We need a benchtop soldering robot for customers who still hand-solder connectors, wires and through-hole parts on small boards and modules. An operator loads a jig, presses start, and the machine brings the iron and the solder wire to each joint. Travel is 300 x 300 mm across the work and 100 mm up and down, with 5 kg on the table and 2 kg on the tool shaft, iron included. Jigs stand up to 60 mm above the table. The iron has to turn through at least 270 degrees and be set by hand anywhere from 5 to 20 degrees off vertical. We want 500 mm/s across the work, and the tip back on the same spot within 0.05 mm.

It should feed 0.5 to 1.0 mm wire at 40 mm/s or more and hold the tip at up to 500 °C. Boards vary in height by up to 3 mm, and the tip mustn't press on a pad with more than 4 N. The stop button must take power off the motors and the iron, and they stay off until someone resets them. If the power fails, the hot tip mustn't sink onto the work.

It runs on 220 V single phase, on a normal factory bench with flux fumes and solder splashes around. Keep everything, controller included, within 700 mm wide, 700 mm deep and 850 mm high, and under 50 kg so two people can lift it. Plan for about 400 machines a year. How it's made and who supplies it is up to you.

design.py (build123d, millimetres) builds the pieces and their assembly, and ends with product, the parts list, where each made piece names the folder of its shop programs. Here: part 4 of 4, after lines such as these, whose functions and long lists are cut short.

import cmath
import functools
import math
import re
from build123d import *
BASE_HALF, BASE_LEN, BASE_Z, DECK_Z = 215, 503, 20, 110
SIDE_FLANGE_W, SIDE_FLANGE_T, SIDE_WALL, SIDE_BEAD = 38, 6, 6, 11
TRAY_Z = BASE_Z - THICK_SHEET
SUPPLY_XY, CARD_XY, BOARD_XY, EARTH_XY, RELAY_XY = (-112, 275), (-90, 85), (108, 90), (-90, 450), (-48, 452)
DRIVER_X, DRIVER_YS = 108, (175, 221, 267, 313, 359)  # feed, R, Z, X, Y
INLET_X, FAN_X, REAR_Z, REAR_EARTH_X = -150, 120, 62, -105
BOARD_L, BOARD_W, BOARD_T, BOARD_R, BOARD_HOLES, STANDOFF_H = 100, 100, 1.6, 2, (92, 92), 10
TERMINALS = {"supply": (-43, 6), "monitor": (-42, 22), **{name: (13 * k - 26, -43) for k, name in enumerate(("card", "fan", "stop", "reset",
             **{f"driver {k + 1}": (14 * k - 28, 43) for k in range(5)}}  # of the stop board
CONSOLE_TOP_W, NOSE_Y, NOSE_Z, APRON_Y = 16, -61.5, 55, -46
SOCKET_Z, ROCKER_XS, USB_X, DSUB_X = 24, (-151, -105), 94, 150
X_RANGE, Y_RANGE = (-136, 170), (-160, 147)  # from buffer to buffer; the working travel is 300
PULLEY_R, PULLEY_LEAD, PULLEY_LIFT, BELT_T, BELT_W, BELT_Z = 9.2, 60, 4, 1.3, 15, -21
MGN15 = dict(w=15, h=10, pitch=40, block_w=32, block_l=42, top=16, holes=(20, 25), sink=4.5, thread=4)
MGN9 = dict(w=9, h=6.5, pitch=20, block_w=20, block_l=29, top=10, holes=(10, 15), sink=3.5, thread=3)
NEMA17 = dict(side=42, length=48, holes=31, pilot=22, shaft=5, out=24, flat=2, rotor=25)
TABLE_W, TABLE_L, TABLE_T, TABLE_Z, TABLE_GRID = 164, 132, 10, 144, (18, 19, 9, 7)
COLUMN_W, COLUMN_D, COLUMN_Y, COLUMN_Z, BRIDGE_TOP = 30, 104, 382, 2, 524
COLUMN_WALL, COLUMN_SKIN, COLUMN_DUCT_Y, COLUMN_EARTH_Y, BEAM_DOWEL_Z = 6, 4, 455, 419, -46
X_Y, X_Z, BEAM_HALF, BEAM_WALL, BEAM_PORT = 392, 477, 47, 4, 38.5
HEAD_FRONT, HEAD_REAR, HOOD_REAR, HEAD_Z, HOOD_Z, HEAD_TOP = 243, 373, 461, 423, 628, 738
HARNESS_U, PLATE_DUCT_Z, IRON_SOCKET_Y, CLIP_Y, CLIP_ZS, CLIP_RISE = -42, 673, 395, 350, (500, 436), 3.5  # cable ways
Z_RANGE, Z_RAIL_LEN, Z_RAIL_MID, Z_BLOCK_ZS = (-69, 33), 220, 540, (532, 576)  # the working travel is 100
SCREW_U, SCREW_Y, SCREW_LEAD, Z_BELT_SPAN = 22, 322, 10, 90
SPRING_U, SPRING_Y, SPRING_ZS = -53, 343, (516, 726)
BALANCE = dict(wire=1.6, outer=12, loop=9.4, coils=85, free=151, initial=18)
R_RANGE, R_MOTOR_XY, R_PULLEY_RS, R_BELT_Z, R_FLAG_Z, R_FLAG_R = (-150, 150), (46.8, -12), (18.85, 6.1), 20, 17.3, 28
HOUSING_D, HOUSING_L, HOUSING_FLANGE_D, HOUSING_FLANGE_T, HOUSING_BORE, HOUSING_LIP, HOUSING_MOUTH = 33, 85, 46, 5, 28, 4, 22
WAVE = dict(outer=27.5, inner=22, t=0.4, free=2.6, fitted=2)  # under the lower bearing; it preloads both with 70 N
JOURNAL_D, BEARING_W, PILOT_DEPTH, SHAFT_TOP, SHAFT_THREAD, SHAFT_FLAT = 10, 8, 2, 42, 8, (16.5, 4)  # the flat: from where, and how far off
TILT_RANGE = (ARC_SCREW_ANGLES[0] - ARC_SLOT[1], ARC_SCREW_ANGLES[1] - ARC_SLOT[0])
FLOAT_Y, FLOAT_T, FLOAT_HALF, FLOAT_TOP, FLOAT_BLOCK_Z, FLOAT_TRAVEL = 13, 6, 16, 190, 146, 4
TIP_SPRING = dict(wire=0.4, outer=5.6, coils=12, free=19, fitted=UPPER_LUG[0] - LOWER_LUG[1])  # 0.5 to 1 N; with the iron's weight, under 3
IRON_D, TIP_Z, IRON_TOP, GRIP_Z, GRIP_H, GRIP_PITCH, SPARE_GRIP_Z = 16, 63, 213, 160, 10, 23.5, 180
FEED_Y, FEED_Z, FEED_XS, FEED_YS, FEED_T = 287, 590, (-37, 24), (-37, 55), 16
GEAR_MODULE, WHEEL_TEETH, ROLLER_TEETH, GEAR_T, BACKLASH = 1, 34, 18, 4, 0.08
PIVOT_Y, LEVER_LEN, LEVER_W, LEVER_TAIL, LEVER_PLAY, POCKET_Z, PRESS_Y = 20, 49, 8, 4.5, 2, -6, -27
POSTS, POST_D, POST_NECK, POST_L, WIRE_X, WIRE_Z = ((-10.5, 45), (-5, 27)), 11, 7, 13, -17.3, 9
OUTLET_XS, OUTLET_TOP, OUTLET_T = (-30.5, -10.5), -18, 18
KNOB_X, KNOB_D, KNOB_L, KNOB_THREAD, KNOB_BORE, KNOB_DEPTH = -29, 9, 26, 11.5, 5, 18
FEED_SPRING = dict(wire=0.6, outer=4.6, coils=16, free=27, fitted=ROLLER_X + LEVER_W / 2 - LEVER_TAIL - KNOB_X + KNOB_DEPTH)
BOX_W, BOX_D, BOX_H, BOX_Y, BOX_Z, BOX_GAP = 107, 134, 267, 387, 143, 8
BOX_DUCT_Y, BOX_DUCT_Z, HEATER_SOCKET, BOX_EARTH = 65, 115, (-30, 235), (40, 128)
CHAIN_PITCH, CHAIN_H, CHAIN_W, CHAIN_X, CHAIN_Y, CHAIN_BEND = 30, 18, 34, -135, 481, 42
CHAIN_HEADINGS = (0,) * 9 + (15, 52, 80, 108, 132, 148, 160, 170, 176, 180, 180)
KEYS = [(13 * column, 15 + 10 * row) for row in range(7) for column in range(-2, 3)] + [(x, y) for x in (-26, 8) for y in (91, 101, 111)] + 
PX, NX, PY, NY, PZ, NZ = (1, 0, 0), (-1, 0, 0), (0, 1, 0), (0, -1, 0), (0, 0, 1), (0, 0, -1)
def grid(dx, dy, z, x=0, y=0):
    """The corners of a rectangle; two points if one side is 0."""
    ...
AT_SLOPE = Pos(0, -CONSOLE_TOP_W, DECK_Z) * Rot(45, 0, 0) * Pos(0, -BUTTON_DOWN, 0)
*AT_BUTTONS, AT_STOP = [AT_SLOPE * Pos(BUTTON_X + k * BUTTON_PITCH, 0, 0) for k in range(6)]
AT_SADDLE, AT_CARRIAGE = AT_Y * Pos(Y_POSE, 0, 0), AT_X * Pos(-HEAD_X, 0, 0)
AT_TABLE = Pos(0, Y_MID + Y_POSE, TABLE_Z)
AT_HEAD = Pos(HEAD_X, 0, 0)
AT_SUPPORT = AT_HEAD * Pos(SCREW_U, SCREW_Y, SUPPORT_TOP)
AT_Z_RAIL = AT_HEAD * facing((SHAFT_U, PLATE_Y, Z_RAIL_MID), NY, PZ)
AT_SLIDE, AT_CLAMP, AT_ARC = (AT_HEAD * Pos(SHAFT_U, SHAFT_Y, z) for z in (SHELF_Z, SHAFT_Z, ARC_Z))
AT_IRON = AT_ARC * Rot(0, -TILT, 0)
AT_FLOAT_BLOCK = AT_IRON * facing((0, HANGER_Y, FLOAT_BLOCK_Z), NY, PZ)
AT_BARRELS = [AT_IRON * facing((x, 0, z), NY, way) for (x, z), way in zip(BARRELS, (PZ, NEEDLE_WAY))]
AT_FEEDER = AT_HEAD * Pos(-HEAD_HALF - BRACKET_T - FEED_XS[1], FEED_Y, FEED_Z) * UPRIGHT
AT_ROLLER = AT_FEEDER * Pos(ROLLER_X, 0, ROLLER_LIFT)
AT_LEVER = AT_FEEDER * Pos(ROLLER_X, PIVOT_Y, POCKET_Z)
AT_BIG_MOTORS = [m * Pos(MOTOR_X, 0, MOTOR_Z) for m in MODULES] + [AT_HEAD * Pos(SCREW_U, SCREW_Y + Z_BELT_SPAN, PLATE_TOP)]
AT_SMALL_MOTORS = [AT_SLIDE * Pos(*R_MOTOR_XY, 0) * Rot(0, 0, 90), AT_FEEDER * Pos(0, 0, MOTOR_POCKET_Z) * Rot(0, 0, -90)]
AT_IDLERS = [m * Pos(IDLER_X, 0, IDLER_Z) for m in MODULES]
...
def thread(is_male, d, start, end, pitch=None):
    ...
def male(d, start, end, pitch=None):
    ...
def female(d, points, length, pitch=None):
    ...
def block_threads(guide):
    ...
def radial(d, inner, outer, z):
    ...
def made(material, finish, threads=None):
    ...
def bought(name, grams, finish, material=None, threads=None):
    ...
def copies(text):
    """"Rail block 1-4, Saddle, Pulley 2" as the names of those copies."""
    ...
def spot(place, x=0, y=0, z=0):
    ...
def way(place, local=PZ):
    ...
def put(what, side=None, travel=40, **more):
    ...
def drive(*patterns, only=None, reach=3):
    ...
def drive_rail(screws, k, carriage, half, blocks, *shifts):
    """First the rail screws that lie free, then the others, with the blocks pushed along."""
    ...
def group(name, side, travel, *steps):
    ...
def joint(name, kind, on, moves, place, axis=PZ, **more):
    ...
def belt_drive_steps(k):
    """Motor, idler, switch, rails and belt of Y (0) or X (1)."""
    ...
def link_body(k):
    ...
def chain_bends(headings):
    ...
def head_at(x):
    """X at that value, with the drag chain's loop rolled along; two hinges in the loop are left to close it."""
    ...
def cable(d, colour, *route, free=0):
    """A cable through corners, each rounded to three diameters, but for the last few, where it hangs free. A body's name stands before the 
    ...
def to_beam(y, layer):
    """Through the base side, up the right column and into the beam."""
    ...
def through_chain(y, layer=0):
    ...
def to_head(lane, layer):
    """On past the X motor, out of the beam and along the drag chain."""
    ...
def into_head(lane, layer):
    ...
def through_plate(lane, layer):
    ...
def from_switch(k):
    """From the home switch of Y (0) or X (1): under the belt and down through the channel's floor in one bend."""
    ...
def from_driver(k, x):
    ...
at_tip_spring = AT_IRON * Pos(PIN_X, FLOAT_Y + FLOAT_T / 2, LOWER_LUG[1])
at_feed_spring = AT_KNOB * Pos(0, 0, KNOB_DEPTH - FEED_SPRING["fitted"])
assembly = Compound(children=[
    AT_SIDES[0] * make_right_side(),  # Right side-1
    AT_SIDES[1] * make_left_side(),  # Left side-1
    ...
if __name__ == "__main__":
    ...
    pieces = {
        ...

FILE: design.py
        "Z inner spacer": made(STAINLESS, "stainless steel"),
        "Z outer spacer": made(STAINLESS, "stainless steel"),
        "Z collar": made(STAINLESS, "stainless steel"),
        "Z lock nut, thread lock": {"bought": "ISO4035 M8x1"},
        "Ball screw": bought(BALL_SCREW, 170, "steel", "steel", male(8, 10, 2, 1)),
        "Ball nut": bought(BALL_SCREW, 125, "steel", "steel"),
        "Z belt": bought("toothed belt HTD 240-3M, 3 mm pitch, 15 wide", 8, "black rubber", "rubber"),
        "Z slide": made(ALU, BRIGHT),
        "Upper spring post": bought("grooved spring post M4 x 23 with 9 collar", 6, "steel", "steel", male(4, 0, -7)),
        "Lower spring post": bought("grooved spring post M4 x 10 with 9 collar", 3.3, "steel", "steel", male(4, 0, -7)),
        "Balance spring": bought("tension spring, EN 10270-1 DH, wire {wire}, outer {outer}, {coils} coils, free length {free}, loops reduced to {loop}, {initial} N wound in".format(**BALANCE), 45, "steel", "spring steel"),
        "R housing": made(ALU, BRIGHT),
        "R bearing inner": {"bought": "BEARING 6001"},
        "R bearing outer": {"bought": "BEARING 6001"},
        "Wave washer": bought("wave spring washer {inner} x {outer} x {t}, free height {free}, 70 N at {fitted}".format(**WAVE), 0.6, "steel", "spring steel"),
        "R sleeve": made("steel C45", "blackened steel"),
        "R collar": made(ALU, BRIGHT),
        "R shaft": made("steel C45", "chrome", male(JOURNAL_D, SHAFT_TOP, SHAFT_TOP - SHAFT_THREAD, 0.75)),
        "R flag": made(GALVANISED, ZINC),
        "R stop pin": {"bought": "ISO2338 3x16"},
        "R pulley": bought("timing pulley GT2, 60 teeth, 6 wide, without flanges", 29, BRIGHT, ALU, radial(3, JOURNAL_D / 2, 11, 12.5)),
        "R pinion": bought("timing pulley GT2, 20 teeth, 6 wide", 7, BRIGHT, ALU, radial(3, NEMA17["shaft"] / 2, 8, 3.75)),
        "R belt": bought("toothed belt GT2 180, 2 mm pitch, 6 wide", 1.5, "black rubber", "rubber"),
        "R lock nut, thread lock": {"bought": "ISO4035 M10x0.75"},
        "Small motor": bought(SMALL_MOTOR, 270, "black paint", None, female(3, grid(NEMA17["holes"], NEMA17["holes"], -5.5), 5.5)),
        "Small rotor": bought(SMALL_MOTOR, 90, "steel"),
        "Shaft clamp": made(ALU, OLD_GOLD),
        "Arc": made(ALU, OLD_GOLD),
        "Hanger": made(ALU, OLD_GOLD),
        "Spring lug": made(ALU, OLD_GOLD),
        "Iron rail": bought(SMALL_GUIDE, 21, "steel", "steel"),
        "Iron rail block": bought(SMALL_GUIDE, 16, "steel", "steel", block_threads(MGN9)),
        "Iron slide": made(ALU, OLD_GOLD),
        "Stop sleeve": bought("spacer sleeve 3.2 x 4.5 x 12", 0.8, "steel", "steel"),
        "Tip spring": made("spring steel", "steel"),
        "Iron clamp": made(ALU, OLD_GOLD),
        "Soldering iron": bought(IRON, 75, "stainless steel", "stainless steel"),
        "Soldering tip": bought(IRON, 3, "blackened steel", "copper"),
        "Holder ring": made("stainless steel 304", "stainless steel"),
        "Rod arm": made(ALU, BRIGHT),
        "Holder rod": made(STAINLESS, "stainless steel"),
        "Swivel barrel": made(STAINLESS, "stainless steel"),
        "Swivel link": made("stainless steel 304", "stainless steel"),
        "Barrel screw": bought("knurled thumb screw M3 x 6", 2.2, "blackened steel", "steel", male(3, 0, -BARREL_SCREWS.length)),
        "Needle": bought("solder wire needle, 1.3 bore", 0.8, "stainless steel", "stainless steel"),
        "Feeder bracket": made(ALU, BRIGHT),
        "Spool rod": made(ALU, BRIGHT),
        "Spool ring": bought("hairpin clip for a 13 groove, wire 1.6", 1.1, "steel", "spring steel"),
        "Feeder plate": made(ALU, BRIGHT, [thread(False, 8, (FEED_XS[0], PRESS_Y, POCKET_Z - LEVER_W / 2), (KNOB_X + 0.5, PRESS_Y, POCKET_Z - LEVER_W / 2), 0.75)]),
        "Feed lever": made(ALU, BRIGHT),
        "Lever pin": {"bought": "ISO2338 4x14"},
        "Feed gear": made("brass C360", "brass"),
        "Feed wheel": made(STAINLESS, "stainless steel"),
        "Roller gear": made("steel C45", "blackened steel"),
        "Pressure roller": made("steel C45", "blackened steel"),
        "Roller bush": bought("sintered bronze bush 4 x 6 x 18", 2, "brass", "sintered bronze"),
        "Roller axle, thread lock": bought("shoulder screw 4 x 25, M3", 4, "blackened steel", "steel", male(3, 0, -6)),
        "Pressure knob": made(ALU, BRIGHT, male(8, 0, KNOB_THREAD - 1.5, 0.75)),
        "Feed spring": made("spring steel", "steel"),
        "Guide post": made(STAINLESS, "stainless steel"),
        "Outlet block": made("acetal (POM)", "#e2ddcc plastic"),
        "Thumb screw": bought("knurled brass thumb screw M3 x 10", 2, "brass", "brass", male(3, 0, -10)),
        "Feeder hood": made("stainless steel 304", "stainless steel"),
        "Controller case": made(STEEL, WHITE),
        "Controller lid": made(STEEL, WHITE),
        "Controller face": made(SHEET_ALU, BLACK),
        "Controller spacer": made(ALU, BRIGHT),
        "Mains grommet": bought("rubber sleeve grommet 10 x 7.5", 1, "black rubber", "rubber"),
        "Controller foot": {"bought": "FOOT 14x7"},
        "Transformer": bought("fused safety transformer 220 V to 36 V 160 VA", 2700, "steel", None, female(4, grid(56, 80, 0), 9)),
        "Heater card": bought("temperature regulator board 36 V 5 A, 50 to 500 C, with over-temperature cut-out", 90, "green plastic"),
        "Display card": bought(DISPLAY, 16, "green plastic"),
        "Display": bought(DISPLAY, 7, "#5a1014 plastic"),
        "Controller key": bought(DISPLAY, 2, "#16b060 plastic"),
        "Heater socket": bought("GX16 six-pin socket with keyed plug, 5 A", 24, "chrome", None, male(16, 0, -12, 1)),
        "Pendant back": bought(PENDANT, 80, "#454c55 plastic", "ABS"),
        "Pendant front": bought(PENDANT, 70, "#728aa0 plastic", "ABS"),
        "Pendant card": bought(PENDANT, 170, "steel"),
        "Pendant screen": bought(PENDANT, 12, "#22252b plastic"),
        "Pendant keypad": bought(PENDANT, 8, "#a9cdec plastic"),
    }
    for name, piece in pieces.items():
        if "bought" not in piece:
            piece["folder"] = name.lower().replace(" ", "_")
    bends = chain_bends(CHAIN_HEADINGS)
    bodies = {name: copies(text) for name, text in {
        "frame": "Right side",
        "table": "Saddle, Table, Rail block 1-4, Belt anchor 1, Belt clamp 1, Home flag 1",
        "head": "X carriage, Rail block 5-8, Belt anchor 2, Belt clamp 2, Home flag 2, Back plate, Top plate, Head floor, Head cover, Head top, Head back, Harness grommet, Lead clip 1-2, "
                "Heater socket 2, Panel nut 3, Dowel 9-14, Z outer spacer, Z buffer post, Buffer 9, "
                "Chain bracket, Chain end 2, Z rail, Screw support, Bearing retainer, Z bearing outer 1-2, Axis motor 3, Z belt, Home switch 3, Tall buffer, Upper spring post, Balance spring, "
                "Press nut 3-6, Press nut 25-26, Feeder bracket, Spool rod, Spool ring, Feeder plate, Lever pin, Pressure knob, Feed spring, Guide post 1-2, Outlet block, Thumb screw, Feeder hood, Small motor 2",
        "slide": "Z slide, Rail block 9-10, Ball nut, Home flag 3, Home switch 4, Lower spring post, R housing, R bearing outer 1-2, Wave washer, R stop pin, R belt, Small motor 1",
        "spindle": "R shaft, R bearing inner 1-2, R sleeve, R collar, R flag, R pulley, R lock nut, thread lock, Shaft clamp, Nut 2-3",
        "arc": "Arc, Hanger, Spring lug, Iron rail",
        "iron": "Iron slide, Iron rail block, Stop sleeve, Tip spring, Iron clamp 1-2, Soldering iron, Soldering tip, Holder ring, Rod arm, Holder rod, Swivel barrel 1-2, Barrel screw 1-2, Swivel link, Needle",
        "Y rotor": "Axis rotor 1, Pulley 1", "X rotor": "Axis rotor 2, Pulley 2", "Z rotor": "Axis rotor 3, Pulley 3", "R rotor": "Small rotor 1, R pinion",
        "Y idler": "Idler 1, Idler bearing outer 1-2", "X idler": "Idler 2, Idler bearing outer 3-4",
        "Z screw": "Ball screw, Screw pulley, Z bearing inner 1-2, Z inner spacer, Z collar, Z lock nut, thread lock",
        "feed wheel": "Small rotor 2, Feed wheel, Feed gear", "lever": "Feed lever, Roller axle, thread lock", "roller": "Roller gear, Pressure roller, Roller bush",
        **{link_body(k): f"Chain link {k}" for k in bends}}.items()}
    for screws in Screws.every:
        pieces[screws.name] = {"bought": f"{screws.standard} M{screws.d}x{screws.length}", "finish": screws.finish}
        for k, body in enumerate(screws.bodies):
            bodies[body] += screws.names(k)
    pieces[X_TENSION.name] = bought(f"fully threaded socket cap screw M4 x {X_TENSION.length}, class 10.9", 6, X_TENSION.finish, "steel", male(4, 0, -X_TENSION.length))

    up_iron, down_iron, left_iron = way(AT_IRON), way(AT_IRON, NZ), way(AT_IRON, NX)
    order = [
        put("Cross member 1-2"), put("Duct bush 1-4", PY), put("Right side", PX), put("Left side", NX), *drive(MEMBER_SCREWS),
        put("Y bed", PZ), *drive(BED_SCREWS), put("Deck plank 1-2", PY, 510),
        *belt_drive_steps(0), put("Saddle", PZ), *drive(SADDLE_SCREWS, BELT_BLOCK_SCREWS),
        put("Y end block 1-2", PZ), *drive(END_BLOCK_SCREWS), put("Y buffer post 1-2", PZ), put("Buffer 1-4", PZ), *drive(FRONT_BUFFER, REAR_BUFFER),
        put("Y cover", PZ), put("Y end plate 1-2", PZ), *drive(END_PLATE_SCREWS, YCOVER_SCREWS), put("Table", PZ), *drive(TABLE_SCREWS),
        *group("console", NY, 40, put("Console"), put("Push button 1-5, Stop button", way(AT_SLOPE)), put("Button nut 1-5, Panel nut 1", way(AT_SLOPE, NZ), 75),
               put("Rocker switch 1-2, Red rocker 1, Green rocker", NY), put("USB socket", PY, 50), *drive(USB_SCREWS), put("Pendant socket", NY), put("Jack post 1-2", NY), put("Socket cap", NY),
               put("Right end cap", PX), put("Left end cap", NX), *drive(CAP_SCREWS), put("Toothed washer 5", PY), *drive(EARTH_SCREWS, only=0)),
        *({"put": CONSOLE_SCREWS.names(k), "path": [[0, CONSOLE_SCREWS.length + 3, 0], [-s * SIDE_FLANGE_W, 0, 0]]} for k, s in enumerate((1, -1))),
        put("Toothed washer 6", NZ), *drive(EARTH_SCREWS, only=1),
        put("Dowel 1-2", PX), put("Dowel 3-4", NX),
        *group("bridge", PX, 30, put("Beam"), put("Beam grommet", PZ), put("Dowel 5-6", PX), put("Dowel 7-8", NX), *belt_drive_steps(1), put("X carriage", NY), *drive(CARRIAGE_SCREWS, X_BLOCK_SCREWS),
               put("Dowel 9-10", NY), put("Motor hatch", PY), *drive(HATCH_SCREWS), put("Right column", PX), *drive(BEAM_BOLTS, only=1)), *drive(COLUMN_BOLTS, only=0),
        put("Left column", NX), *drive(BEAM_BOLTS, only=0), *drive(COLUMN_BOLTS, only=1), put("Buffer 5-8", NY), *drive(X_BUFFERS), put("Nut 1", PX), *drive(X_TENSION),
        put("Column cap 1-2", PZ), *drive(COLUMN_CAP_SCREWS), put("X cover", NY), *drive(XCOVER_SCREWS), put("Duct bush 5", PX),
        *(step for k in range(2, len(EARTH_SEATS)) for step in (put(f"Toothed washer {k + 5}", way(EARTH_SEATS[k])), *drive(EARTH_SCREWS, only=k, reach=SIDE_FLANGE_W))),
        *group("tray", NZ, 80, put("Tray"), put("Standoff 1-8, Press nut 15-24, Press nut 27-28, Earth stud", NZ), put("Toothed washer 1", PZ), put("Earth nut 1", PZ), put("Power supply, Stepper driver 1-5, Motion card, Stop board, Heater relay", PZ),
               *drive(SUPPLY_SCREWS, DRIVER_SCREWS, CARD_SCREWS, RELAY_SCREWS)), *drive(TRAY_SCREWS), put("Foot 1-4", NZ),
        *group("rear panel", PY, 60, put("Rear panel"), put("Earth stud 2", PY), put("Press nut 1-2, Toothed washer 2", NY), put("Earth nut 2", NY),
               put("Mains inlet", PY, 50), *drive(INLET_SCREWS), put("Fan", NY), *drive(FAN_SCREWS), put("Fan nut 1-4", NY)),
        put("Toothed washer 13-18", PY), *drive(REAR_SCREWS),
        put("Back plate", NY), *drive(PLATE_SCREWS), put("Dowel 11-14", NY), put("Z rail, Rail block 9-10", NY),
        *drive_rail(Z_RAIL_SCREWS, 0, AT_Z_RAIL * Pos(sum(Z_BLOCK_ZS) / 2 - Z_RAIL_MID, 0, 0), MGN15["block_l"], "Rail block 9-10", -45, 25), put("Home switch 3, Upper spring post", NY),
        *drive(SENSOR_SCREWS, only=2),
        *group("slide", NY, 60, put("Z slide"), put("R stop pin, Home switch 4", PZ), *drive(SENSOR_SCREWS, only=3), put("Home flag 3", PX), *drive(FLAG_SCREWS, only=2), put("Lower spring post", NX),
               put("Ball screw, Ball nut", PZ, 220), *drive(NUT_SCREWS),
               *group("screw support", PZ, 80, put("Screw support"), put("Z buffer post", NZ), put("Buffer 9", NZ), *drive(TOP_BUFFER)),
               put("Z bearing inner 1, Z bearing outer 1", PZ, 70), put("Z inner spacer, Z outer spacer", PZ, 70), put("Z bearing inner 2, Z bearing outer 2", PZ, 50),
               put("Bearing retainer", PZ, 50), *drive(RETAINER_SCREWS), put("Z collar", PZ, 50), put("Z lock nut, thread lock", PZ, 50)), *drive(SUPPORT_SCREWS, SLIDE_SCREWS),
        *group("spindle", NZ, 60, put("R housing"), put("Wave washer", PZ, 90), put("R bearing inner 1, R bearing outer 1", PZ, 90), put("R sleeve", PZ, 90), put("R bearing inner 2, R bearing outer 2", PZ), put("R shaft", NZ, 135)),
        *drive(HOUSING_SCREWS, reach=HOUSING_L), put("R collar", PZ, 50), put("R flag", PZ), put("R pulley", PZ), put("R lock nut, thread lock", PZ),
        # Each endless belt is laid between the flanges of its motor's pulley and slid onto the plain one; the motor is then drawn back and screwed down.
        put("Small motor 1, Small rotor 1", NZ), put("R pinion", PZ), *drive(R_SET_SCREWS), put("R belt", in_place="wound"), *drive(R_MOTOR_SCREWS),
        put("Screw pulley", PZ), *drive(PULLEY_SCREWS, only=3),
        *group("Z drive", PZ, 70, put("Top plate"), *group("motor 3", NZ, 40, put("Axis motor 3, Axis rotor 3"), put("Pulley 3", PZ), *drive(PULLEY_SCREWS, only=2)), *drive(MOTOR_SCREWS, only=2)),
        put("Z belt", in_place="wound"), *drive(TOP_SCREWS), put("Balance spring", NX),
        *group("head floor", NZ, 90, put("Head floor"), put("Tall buffer", PZ), *drive(LOW_BUFFER)), *drive(FLOOR_SCREWS),
        *group("head back", PY, 100, put("Head back"), put("Heater socket 2", NZ), put("Panel nut 3", PZ)), *drive(BACK_SCREWS), put("Harness grommet", PY),
        *group("chain bracket", PY, 40, put("Chain bracket"), put("Press nut 25-26", PZ)), *drive(BRACKET_SCREWS),
        *group("head cover", NY, 240, put("Head cover"), put("Head top", PZ), put("Press nut 3-6", PX, 10),
               *group("feeder", NX, 30, put("Feeder plate"), put("Lever pin", PY), put("Feed lever", PY), put("Small motor 2, Small rotor 2", PY), *drive(FEED_MOTOR_SCREWS),
                      put("Feed gear", NY), *group("roller", NY, 30, put("Roller gear"), put("Roller bush", NY), put("Pressure roller", NY), *drive(ROLLER_SET_SCREW)), put("Roller axle, thread lock", NY),
                      put("Feed spring", NX), put("Pressure knob", NX), put("Feed wheel", NY), *drive(WHEEL_SCREWS, WHEEL_SET_SCREW),
                      put("Guide post 1-2, Outlet block", NY), *drive(POST_SCREWS, OUTLET_SCREWS), put("Thumb screw", NY), put("Feeder hood", NX, 70), *drive(HOOD_SCREWS),
                      put("Feeder bracket", PX), put("Spool rod", NX), put("Spool ring", in_place="opened"), *drive(FEED_PLATE_SCREWS)), *drive(FEEDER_SCREWS)), *drive(COVER_SCREWS), put("Lead clip 1-2", NX),
        put("Chain end 1", PZ), put("Chain end 2", NZ), *drive(CHAIN_SCREWS, CHAIN_END_SCREWS), *(put(f"Chain link {k}", in_place="opened") for k in range(1, len(AT_LINKS) - 1)),  # the links snap together
        *group("iron", NZ, 25, put("Hanger"), put("Iron rail, Iron rail block", NY), *drive_rail(FLOAT_RAIL_SCREWS, 0, AT_FLOAT_BLOCK, MGN9["block_l"] / 2, "Iron rail block", 27),
               put("Iron slide", NY), *drive(FLOAT_SCREWS),
               put("Spring lug", left_iron), *drive(LUG_SCREWS), put("Stop sleeve", NY), put("Tip spring", NY), *drive(GUIDE_SCREW),
               put("Arc", NY), *drive(HANGER_SCREWS), put("Nut 2-3", PY), put("Shaft clamp", NY), *drive(ARC_SCREWS),
               put("Iron clamp 2", NY), put("Soldering iron, Soldering tip", NY), put("Iron clamp 1", NY), *drive(GRIP_SCREWS),
               put("Holder ring", down_iron, 70), *drive(RING_SCREWS), put("Rod arm", NY), *drive(ARM_SCREW), put("Holder rod", down_iron, 70), *drive(ROD_SCREW),
               *group("swivel", down_iron, 25, put("Swivel link"), put("Swivel barrel 1-2", PY), *drive(SWIVEL_SCREWS), put("Needle", way(AT_BARRELS[1], NX), 30)), put("Barrel screw 1-2", PY, 10)),
        *drive(CLAMP_SET_SCREW, PINCH_SCREW),
        put("Controller spacer", NX), *group("controller", NX, 30, put("Controller case"), put("Press nut 7-10", PX, 10), put("Press nut 29-31", NY, 10), put("Standoff 9-12, Earth stud 3", PX),
                                             put("Toothed washer 3", NX), put("Earth nut 3", NX), put("Heater card", NX, 110), *drive(HEATER_SCREWS), put("Controller foot 1-4", NZ)),
        put("Toothed washer 19-22", NX), *drive(BOX_SCREWS), put("Mains grommet", NX), put("Transformer", path=[[0, 0, 20], [-120, 0, 0]]), *drive(TRANSFORMER_SCREWS),
        *group("controller lid", NX, 120, put("Controller lid"), put("Press nut 11-14", PY, 10), put("Standoff 13-16", NY), put("Earth stud 4", NX), put("Toothed washer 4", PX), put("Earth nut 4", PX),
               put("Display card, Display, Controller key 1-3", PY, 20), *drive(DISPLAY_SCREWS),
               put("Controller face", NY), put("Face washer 1-4", NY), *drive(FACE_SCREWS), put("Rocker switch 3, Red rocker 2", NY), put("Heater socket", PY), put("Panel nut 2", NY, 15)), *drive(BOX_LID_SCREWS, BOX_REAR_SCREWS),
        put("Pendant back, Pendant front, Pendant card, Pendant screen, Pendant keypad", PZ)]

    # Rails: 220 V 4 A from the fused inlet through the red rocker to the supply, and on through the green rocker and the heater relay to the controller's own rocker and transformer.
    # 24 V 14.6 A from the supply to the stop board (10 A fuse), which feeds the motion card and the fan, and through its relay and precharge resistor the five drivers (4 A each at most).
    # 36 V 4.2 A from the transformer through the heater card to the socket on the head, where the iron plugs in; two more cores are its thermocouple, and a fifth earths its barrel and tip.
    # Earth runs from the inlet to the stud on the tray, and on to the supply, console, Y bed, rear panel, both sides, columns and deck planks, the controller's case and lid, and the heater socket.
    # Each earth lead ends under a toothed washer on bare metal. Mains leads are sheathed, and bushed in every wall. Beam and head carry no mains.
    # Drivers 1 to 5 run the feed, R, Z, X and Y motors, each by its own cable. The four home switches, five buttons and both sockets go to the card.
    # One contact of the stop button drops the relays of drives and heater; they stay off until it is released and the fifth button resets them.
    # Its other contact makes the card disable the drivers. The card reads the motor rail back: it enables them once that has charged
    card_z, board_z, terminal_y, terminal_z = TRAY_Z + STANDOFF_H + BOARD_T + 11, TRAY_Z + STANDOFF_H + BOARD_T, SUPPLY_XY[1] - 100, BASE_Z + 18
    (board_x, board_y), (card_x, card_y) = BOARD_XY, CARD_XY

    def on_board(name, z):
        x, y = board_x + TERMINALS[name][0], board_y + TERMINALS[name][1]
        return [(x, y, board_z), (x, y, z)]

    def on_card(x, y, z):
        return [(card_x + x, card_y + y, z), (card_x + x, card_y + y, card_z)]

    def in_box(*points):
        return [spot(AT_BOX, *p) for p in points]

    cables = [
        cable(4, "brown", (INLET_X - 4, BASE_LEN - 40, 59), (INLET_X - 4, -13, 59), (-156, -25, 31)),  # inlet to red rocker, live and neutral
        cable(4, "brown", (-146, -25, 31), (-146, -13, 54), (-146, terminal_y, 54), (-146, terminal_y, terminal_z - 2)),  # red rocker to supply
        cable(4, "brown", (-146, -25, 19), (-110, -25, 19)),  # red rocker to green rocker
        cable(4, "brown", (-100, -25, 31), (-98, -15, 46), (-74, -12, 58), (-74, 416, 58), spot(AT_RELAY, -14, -14, 54), spot(AT_RELAY, 0, 4, 54), spot(AT_RELAY, 0, 4, 37)),  # green rocker to the heater relay
        cable(4, "brown", spot(AT_RELAY, 0, 11, 37), spot(AT_RELAY, 0, 11, 56), (-120, 450, 70), (-180, COLUMN_DUCT_Y, REAR_Z), (-228, COLUMN_DUCT_Y, REAR_Z),
              *in_box((25, BOX_DUCT_Y - 1.4, BOX_DUCT_Z), (-23, BOX_DUCT_Y - 1.4, BOX_DUCT_Z), (-23, 20, 100))),  # on to the controller's rocker
        cable(4, "brown", *in_box((-33, 20, 100), (-45, 55, 106), (-50, 60, 93.2))),  # on to the transformer
        cable(2.5, "green", (INLET_X + 8, BASE_LEN - 40, 52), (INLET_X + 8, EARTH_XY[1], 52), (*EARTH_XY, 45), (*EARTH_XY, TRAY_Z + 12)),  # earth
        cable(2.5, "green", (EARTH_XY[0] + 2, EARTH_XY[1], 26), (-66, 425, 54), (-66, 380, 54), (-132, 230, 54), (-132, terminal_y, 54), (-132, terminal_y, terminal_z)),  # earth of the supply
        cable(2.5, "green", spot(AT_STUDS[0], 0, -2, 10), (-90, 436, 44), (-146, 425, 56), (-146, 380, 56), (-135, 300, 70), (-135, 40, 92), spot(EARTH_SCREWS.seats[0], z=2.2)),  # earth of the console
        cable(2.5, "green", spot(AT_STUDS[0], 2, 0, 11), (-70, 425, 47), (-70, 388, 47), (-40, 388, 47), spot(EARTH_SCREWS.seats[1], z=28), spot(EARTH_SCREWS.seats[1], z=2.2)),  # earth of the Y bed
        cable(2.5, "green", spot(AT_STUDS[0], 0, 2, 8), (REAR_EARTH_X, 475, REAR_Z - 12), spot(AT_STUDS[1], 0, 0, 12)),  # earth of the rear panel
        cable(2.5, "green", spot(AT_STUDS[0], -2, 0, 8), (-165, 445, 36), (-190, COLUMN_DUCT_Y + 5, REAR_Z), (-228, COLUMN_DUCT_Y + 5, REAR_Z),
              *in_box((25, BOX_DUCT_Y + 2.2, BOX_DUCT_Z), (-14, BOX_DUCT_Y + 2.2, BOX_DUCT_Z), (-22, 54, 128)), spot(AT_STUDS[2], 0, 0, 12)),  # earth of the controller
        cable(2.5, "green", spot(AT_STUDS[2], 0, 0, 12), *in_box((-BOX_W / 2, 55, 140)), spot(AT_STUDS[3], 0, 0, 12)),  # and of its lid
        cable(2.5, "green", spot(AT_STUDS[2], 0, 0, 12), *in_box((-48, 60, 150), (-48, 100, 228), (HEATER_SOCKET[0] - 4, BOX_D - 12, HEATER_SOCKET[1] + 3))),  # earth of the tip, to the socket's fifth pin
        cable(2.5, "green", spot(AT_STUDS[0], 0, 2, 10), (-70, 484, 26), (60, 484, 26), (160, 478, 34), spot(EARTH_SCREWS.seats[2], z=20), spot(EARTH_SCREWS.seats[2], z=2.2)),  # earth of the right side
        cable(2.5, "green", spot(AT_STUDS[0], -2, 0, 10), (-165, 472, 34), spot(EARTH_SCREWS.seats[5], z=20), spot(EARTH_SCREWS.seats[5], z=2.2)),  # and of the left
        *(cable(2.5, "green", spot(EARTH_SCREWS.seats[side], z=2.2), (s * 192, 474, 80), (s * 188, 436, 80), spot(EARTH_SCREWS.seats[side + k], z=18), spot(EARTH_SCREWS.seats[side + k], z=2.2))
          for s, side in ((1, 2), (-1, 5)) for k in (1, 2)),  # on to each column and deck plank
        cable(4, "red", (-82, terminal_y, terminal_z), (-82, terminal_y, 56), *on_board("supply", 56)[::-1]),  # 24 V pair
        cable(3, "red", *on_board("card", 52), *on_card(75, -25, 52)),
        cable(4, "red", *on_board("fan", 56), (166, 130, 56), (166, 380, 56), (150, 392, 54), (150, 420, 54), (FAN_X + 26, BASE_LEN - 15, REAR_Z - 18)),
        *(cable(3, "red", *on_board(f"driver {k + 1}", 89), (DRIVER_X + 6, y - 9, 89), (DRIVER_X + 6, y - 9, BASE_Z + 58)) for k, y in enumerate(DRIVER_YS)),
        *(cable(3, "grey", *on_card(75, 30 - 5 * k, 64)[::-1], (44 + 4 * k, 150, 68), (44 + 4 * k, y - 9, 68), (66, y - 9, 89), (DRIVER_X - 20, y - 9, 89), (DRIVER_X - 20, y - 9, BASE_Z + 58))
          for k, y in enumerate(DRIVER_YS)),  # step and direction
        cable(3, "yellow", spot(AT_STOP, -3, 0, -32), (152, -5, 56), (150, 25, 54), *on_board("stop", 54)[::-1]),
        cable(2, "yellow", spot(AT_STOP, -4, -3, -32), (150, -12, 52), (76, -12, 52), (76, 22, 52), *on_card(62, -45, 52)),
        cable(2, "yellow", spot(AT_BUTTONS[4], 3, 0, -26), spot(AT_BUTTONS[4], 3, 0, -36), (146, -10, 58), (146, 24, 58), *on_board("reset", 58)[::-1]),
        cable(2, "yellow", *on_board("monitor", 60), *on_card(75, -15, 60)),
        cable(3, "yellow", *on_board("heater", 62), (30, 150, 62), (-40, 300, 60), (-65, 385, 55), (-65, 416, 55), spot(AT_RELAY, -6, -22, 50), spot(AT_RELAY, 0, -11, 50), spot(AT_RELAY, 0, -11, 37)),  # the heater relay's coil
        *(cable(2, "blue", spot(at, 0, 0, -26), spot(at, 0, 0, -36), (x, -10, 56), (x, 22, 56), *on_card(20 + 8 * k, -45, 56)) for k, (at, x) in enumerate(zip(AT_BUTTONS, (-69, -64, 63, 68, 73)))),
        cable(3, "black", (USB_X - 5, -22, 29.5), (70, -14, 46), (70, 24, 47), *on_card(10, -45, 51)),
        cable(3, "black", (DSUB_X, APRON_Y + 10, SOCKET_Z), (DSUB_X, -22, SOCKET_Z), (DSUB_X - 4, -14, 47), (DSUB_X - 4, 28, 47), *on_card(0, -45, 52)),
        cable(4, "black", (122, DRIVER_YS[4] - 9, BASE_Z + 58), (122, DRIVER_YS[4] - 9, 93), (85, 415, 90), (65, 442, 28), spot(AT_BIG_MOTORS[0], 0, -33.5, -49.5)),  # Y motor
        cable(4, "grey", *from_switch(0), *on_card(75, -5, 55)),  # Y home
        cable(4, "black", *from_driver(3, 126), *to_beam(COLUMN_DUCT_Y - 6.5, 0), (-110, 452, X_Z + 8), (-130, 475.5, X_Z), spot(AT_BIG_MOTORS[1], -33.5, 0, -49.5)),  # X motor
        cable(4, "grey", *on_card(50, 45, 72)[::-1], (36, 160, 72), (36, 370, 72), (66, 390, 54), (66, 420, 54), *to_beam(COLUMN_DUCT_Y - 6, 4), *from_switch(1)[::-1]),  # X home
        cable(3.5, "black", *from_driver(2, 131), *to_head(-4, 0), *into_head(-4, 0), (-55, 412, 650.5), spot(AT_BIG_MOTORS[2], -33.5, 0, -49.5)),  # Z motor
        cable(3.5, "black", *from_driver(1, 136), *to_head(0, 0), *through_plate(0, 0), (-42, 320, 715), (0, 262, 715), "slide", (8, 251, 615), (8, 251, 565), spot(AT_SMALL_MOTORS[0], -25, 0, -37)),  # R motor
        cable(3.5, "black", *from_driver(0, 141), *to_head(4, 0), (-90, CHAIN_Y + 4, PLATE_DUCT_Z), (-95, 420, 640), (-108, 345, 632), spot(AT_SMALL_MOTORS[1], -26, 0, -41.5)),  # feed motor
        cable(3.5, "grey", *on_card(55, 45, 68)[::-1], (38, 158, 68), (38, 368, 68), (70, 388, 54), (70, 420, 54), *to_head(-2, 4), *through_plate(-2, 4), (-25, 355, 653), (25, 358, 648), spot(AT_SENSORS[2], 3.5, 3, 2)),  # Z home
        cable(3.5, "grey", *on_card(60, 45, 64)[::-1], (40, 156, 64), (40, 366, 64), (74, 386, 54), (74, 420, 54), *to_head(2, 4), *through_plate(2, 4), (-47, 335, 725), (-22, 335, 725),
              "slide", (-30, 334, 610), spot(AT_SENSORS[3], 3.5, 5, 2)),  # R home
        cable(4, "red", *in_box((-50, 88, 93.2), (-50, 88, 125), (-17, 88, 140), (-17, 88, 161))),  # transformer to heater card
        cable(4, "grey", *in_box((-56, 19.6, 185), (-50, 40, 195), (-19.6, 54, 205))),  # display
        cable(4, "red", *in_box((-22.6, 114, 205), (-40, 100, 218), (HEATER_SOCKET[0], BOX_D - 12, HEATER_SOCKET[1]))),
        cable(4, "black", spot(AT_HEATER_SOCKET, 0, 0, 34), spot(AT_HEATER_SOCKET, 0, 0, 52), (-232, 570, 385), (-228, 494, 400), (-228, 494, 500), (-200, 492, 529), (CHAIN_X - 14, CHAIN_Y + 9, BRIDGE_TOP + 9),
              *through_chain(9), *into_head(2, -3.5), spot(AT_IRON_SOCKET, z=-41), spot(AT_IRON_SOCKET, z=-12)),  # controller to head
        cable(4, "black", "head", spot(AT_IRON_SOCKET, z=34), spot(AT_IRON_SOCKET, z=54), (-83, 382, 556), spot(AT_CLIPS[0], 30, 0, CLIP_RISE), spot(AT_CLIPS[1], 0, 0, CLIP_RISE),
              spot(AT_CLIPS[1], -16, 0, CLIP_RISE), (-89, 353, 383), (-115, 358, 359), (-150, 355, 359), (-167, 337, 375), (-147, 312, 388), "iron", (-108, 296, 385),
              spot(AT_IRON, 0, 0, IRON_TOP + 12), spot(AT_IRON, 0, 0, IRON_TOP), free=8),  # the iron's lead
        cable(2.5, "white", "head", spot(AT_FEEDER, WIRE_X, OUTLET_TOP + 8, WIRE_Z), spot(AT_FEEDER, WIRE_X, FEED_YS[0] - 14, WIRE_Z), (-102, 276, 490),
              (-92, 312, 444), (-88, 342, 474), (-85, 312, 504), (-82, 282, 474), (-81, 310, 425), (-76, 340, 395),  # its loop pays out as Z and R move
              "iron", spot(AT_IRON, 8, 42, 225), spot(AT_IRON, 12, 40, 150), spot(AT_IRON, 28, 22, 108), spot(AT_IRON, 40, 4, 90), spot(AT_BARRELS[1], -14), spot(AT_BARRELS[1], -6), free=13),  # PTFE wire tube from the feeder to the needle
    ]

    lever_swing = round(math.degrees(math.asin(LEVER_PLAY / LEVER_LEN)), 2)
    product = {
        "name": "Benchtop four-axis soldering robot",
        "yearly": 400,
        "pieces": pieces,
        "bodies": bodies,

        # On bearings, glue is retaining compound.
        "joins": [[a, b, how] for many, one, how in (
            ("Standoff 1-8, Press nut 15-24, Press nut 27-28, Earth stud", "Tray", "press"), ("Standoff 9-12, Press nut 7-10, Press nut 29-31, Earth stud 3", "Controller case", "press"), ("Standoff 13-16, Press nut 11-14, Earth stud 4", "Controller lid", "press"),
            ("Press nut 1-2, Earth stud 2", "Rear panel", "press"), ("Press nut 3-6", "Head cover", "press"), ("Press nut 25-26", "Chain bracket", "press"), ("Head top", "Head cover", "weld"),
            ("Rocker switch 1-2", "Console", "snap"), ("Rocker switch 3", "Controller lid", "snap"), ("Socket cap", "Pendant socket", "press"),
            ("Switch grommet 1", "Y bed", "snap"), ("Switch grommet 2, Beam grommet", "Beam", "snap"), ("Mains grommet", "Left column", "snap"),
            ("Harness grommet", "Head back", "snap"), ("Lead clip 1-2", "Head cover", "glue"), ("Controller foot 1-4", "Controller case", "glue"),
            ("Duct bush 1-2", "Cross member 1", "snap"), ("Duct bush 3-4", "Cross member 2", "snap"), ("Duct bush 5", "Left column", "snap"),
            ("Dowel 1-2", "Right side", "press"), ("Dowel 3-4", "Left side", "press"), ("Dowel 5-8", "Beam", "press"), ("Dowel 9-10", "X carriage", "press"), ("Dowel 11-14", "Back plate", "press"),
            ("Idler bearing outer 1-2", "Idler 1", "glue"), ("Idler bearing outer 3-4", "Idler 2", "glue"), ("R stop pin", "Z slide", "press"), ("Lever pin", "Feeder plate", "press"),
            ("Roller bush", "Roller gear", "press"), ("R bearing outer 1-2", "R housing", "glue"),
            ("Shaft clamp", "R shaft", "clamp"), ("Display, Controller key 1-3", "Display card", "solder"),
            ("Pendant back", "Deck plank 1", "rests")) for a in copies(many) for b in copies(one)],
        "joints": [
            joint("Y", "slide", "frame", "table", AT_SADDLE, PX, range=Y_RANGE),
            joint("X", "slide", "frame", "head", AT_CARRIAGE, NX, range=X_RANGE),
            joint("Z", "slide", "head", "slide", AT_SLIDE, range=Z_RANGE),
            joint("R", "hinge", "slide", "spindle", AT_SLIDE, range=R_RANGE),
            joint("feed", "hinge", "head", "feed wheel", AT_FEEDER),
            joint("tilt", "hinge", "spindle", "arc", AT_ARC, NY, range=TILT_RANGE, holds_by=["Arc-1", "Shaft clamp-1"]),  # set by hand; the slot slides on two screws, with no pin at the centre
            joint("tip float", "slide", "arc", "iron", AT_FLOAT_BLOCK, PX, range=[0, FLOAT_TRAVEL]),
            joint("lever", "hinge", "head", "lever", AT_LEVER, NZ, range=[0, lever_swing]),
            *(joint(name, "hinge", on, name, place) for name, on, place in (
                ("Y rotor", "frame", AT_BIG_MOTORS[0]), ("X rotor", "frame", AT_BIG_MOTORS[1]), ("Z rotor", "head", AT_BIG_MOTORS[2]), ("R rotor", "slide", AT_SMALL_MOTORS[0]),
                ("Y idler", "frame", AT_IDLERS[0]), ("X idler", "frame", AT_IDLERS[1]), ("Z screw", "head", AT_SUPPORT), ("roller", "lever", AT_ROLLER))),
            *(joint(f"chain {k}", "hinge", link_body(k - 1), link_body(k), AT_LINKS[k], NY, range=[-bend, CHAIN_BEND - bend], limp=True) for k, bend in bends.items())],
        "loops": [{"between": [link_body(len(AT_LINKS) - 2), "head"], "at": spot(AT_LINKS[-1]), "axis": PY}],
        "stops": [{"joint": name, "at": at, "between": copies(pair)} for name, ends, pairs in (
            ("Y", Y_RANGE, ("Saddle, Buffer 3", "Saddle, Buffer 1")), ("X", X_RANGE, ("X carriage, Buffer 7", "X carriage, Buffer 5")),
            ("Z", Z_RANGE, ("Z slide, Tall buffer", "Z slide, Buffer 9")), ("tip float", (0, FLOAT_TRAVEL), ("Guide screw, thread lock, Spring lug", "Stop sleeve, Spring lug")),
            ("tilt", TILT_RANGE, ("Arc, Arc screw 1", "Arc, Arc screw 2")), ("lever", (0,), ("Feed lever, Feeder plate",))) for at, pair in zip(ends, pairs)],
        "couples": [
            {"follows": "Y rotor", "drive": "Y", "ratio": -360 / PULLEY_LEAD, "between": ["Pulley-1", "Belt anchor-1"], "belt": "Long belt-1"},
            {"follows": "X rotor", "drive": "X", "ratio": 360 / PULLEY_LEAD, "between": ["Pulley-2", "Belt anchor-2"], "belt": "Long belt-2"},
            {"follows": "Y idler", "drive": "Y rotor", "ratio": 1, "between": ["Idler-1", "Pulley-1"], "belt": "Long belt-1"},
            {"follows": "X idler", "drive": "X rotor", "ratio": 1, "between": ["Idler-2", "Pulley-2"], "belt": "Long belt-2"},
            {"follows": "Z screw", "drive": "Z", "ratio": -360 / SCREW_LEAD, "between": ["Ball screw-1", "Ball nut-1"], "unit": True},
            {"follows": "Z rotor", "drive": "Z screw", "ratio": 1, "between": ["Pulley-3", "Screw pulley-1"], "belt": "Z belt-1"},
            {"follows": "R rotor", "drive": "R", "ratio": 3, "between": ["R pinion-1", "R pulley-1"], "belt": "R belt-1"},
            {"follows": "roller", "drive": "feed", "ratio": -WHEEL_TEETH / ROLLER_TEETH, "between": ["Roller gear-1", "Feed gear-1"]}],
        "springs": [
            {"copy": "Balance spring-1", "from": ["head", spot(AT_HEAD, SPRING_U, SPRING_Y, SPRING_ZS[1])], "to": ["slide", spot(AT_HEAD, SPRING_U, SPRING_Y, SPRING_ZS[0])]},
            {"copy": "Tip spring-1", "from": ["iron", spot(at_tip_spring)], "to": ["arc", spot(at_tip_spring, z=TIP_SPRING["fitted"])]},
            {"copy": "Feed spring-1", "from": ["lever", spot(at_feed_spring)], "to": ["head", spot(at_feed_spring, z=FEED_SPRING["fitted"])]}],
        "drives": [
            {"joint": "Y", "by": ["Axis motor-1", "Axis rotor-1"], "rated": 60, "peak": 120, "speed": 600},
            {"joint": "X", "by": ["Axis motor-2", "Axis rotor-2"], "rated": 60, "peak": 120, "speed": 600},
            {"joint": "Z", "by": ["Axis motor-3", "Axis rotor-3"], "rated": 250, "peak": 600, "speed": 200},
            {"joint": "R", "by": ["Small motor-1", "Small rotor-1"], "rated": 0.7, "peak": 1.2, "speed": 600},
            {"joint": "feed", "by": ["Small motor-2", "Small rotor-2"], "rated": 0.25, "peak": 0.4, "speed": 180}],
        # The 2 kg are the rating of the shaft, with the iron group counted in; they stand at the tip
        "tools": [{"on": "Soldering tip-1", "at": spot(AT_IRON, z=TIP_Z), "payload_kg": 2}, {"on": "Table-1", "at": spot(AT_TABLE, z=TABLE_T), "payload_kg": 5}],
        "carries": [{"on": ["Table-1"], "newtons": 50}],
        "cables": cables,
        "order": order,
        "show": [
            {"move": {"Y": -150, "Z": 25, **head_at(-60)}, "seconds": 0.8},
            {"move": {"Y": 70, "Z": -20, "R": 60, **head_at(0)}, "seconds": 0.9},
            {"move": {"Z": -48}, "seconds": 0.4},
            {"move": {"feed": 90}, "seconds": 0.5},
            {"move": {"Y": -10, "Z": -20, "R": -100, **head_at(50)}, "seconds": 0.9},
            {"move": {"Z": -48}, "seconds": 0.4},
            {"move": {"feed": 360, **head_at(100)}, "seconds": 1, "steady": True},
            {"move": {"Z": 0, "R": -40, **head_at(50)}, "seconds": 0.5},
            {"move": {"Y": 0, "R": 0, **head_at(0)}, "seconds": 0.6}],
        "spec": {"grams": 40000, "size": [620, None, HEAD_TOP], "volts": 220, "watts": 350, "hot": {"Soldering tip-1": 500}},
    }
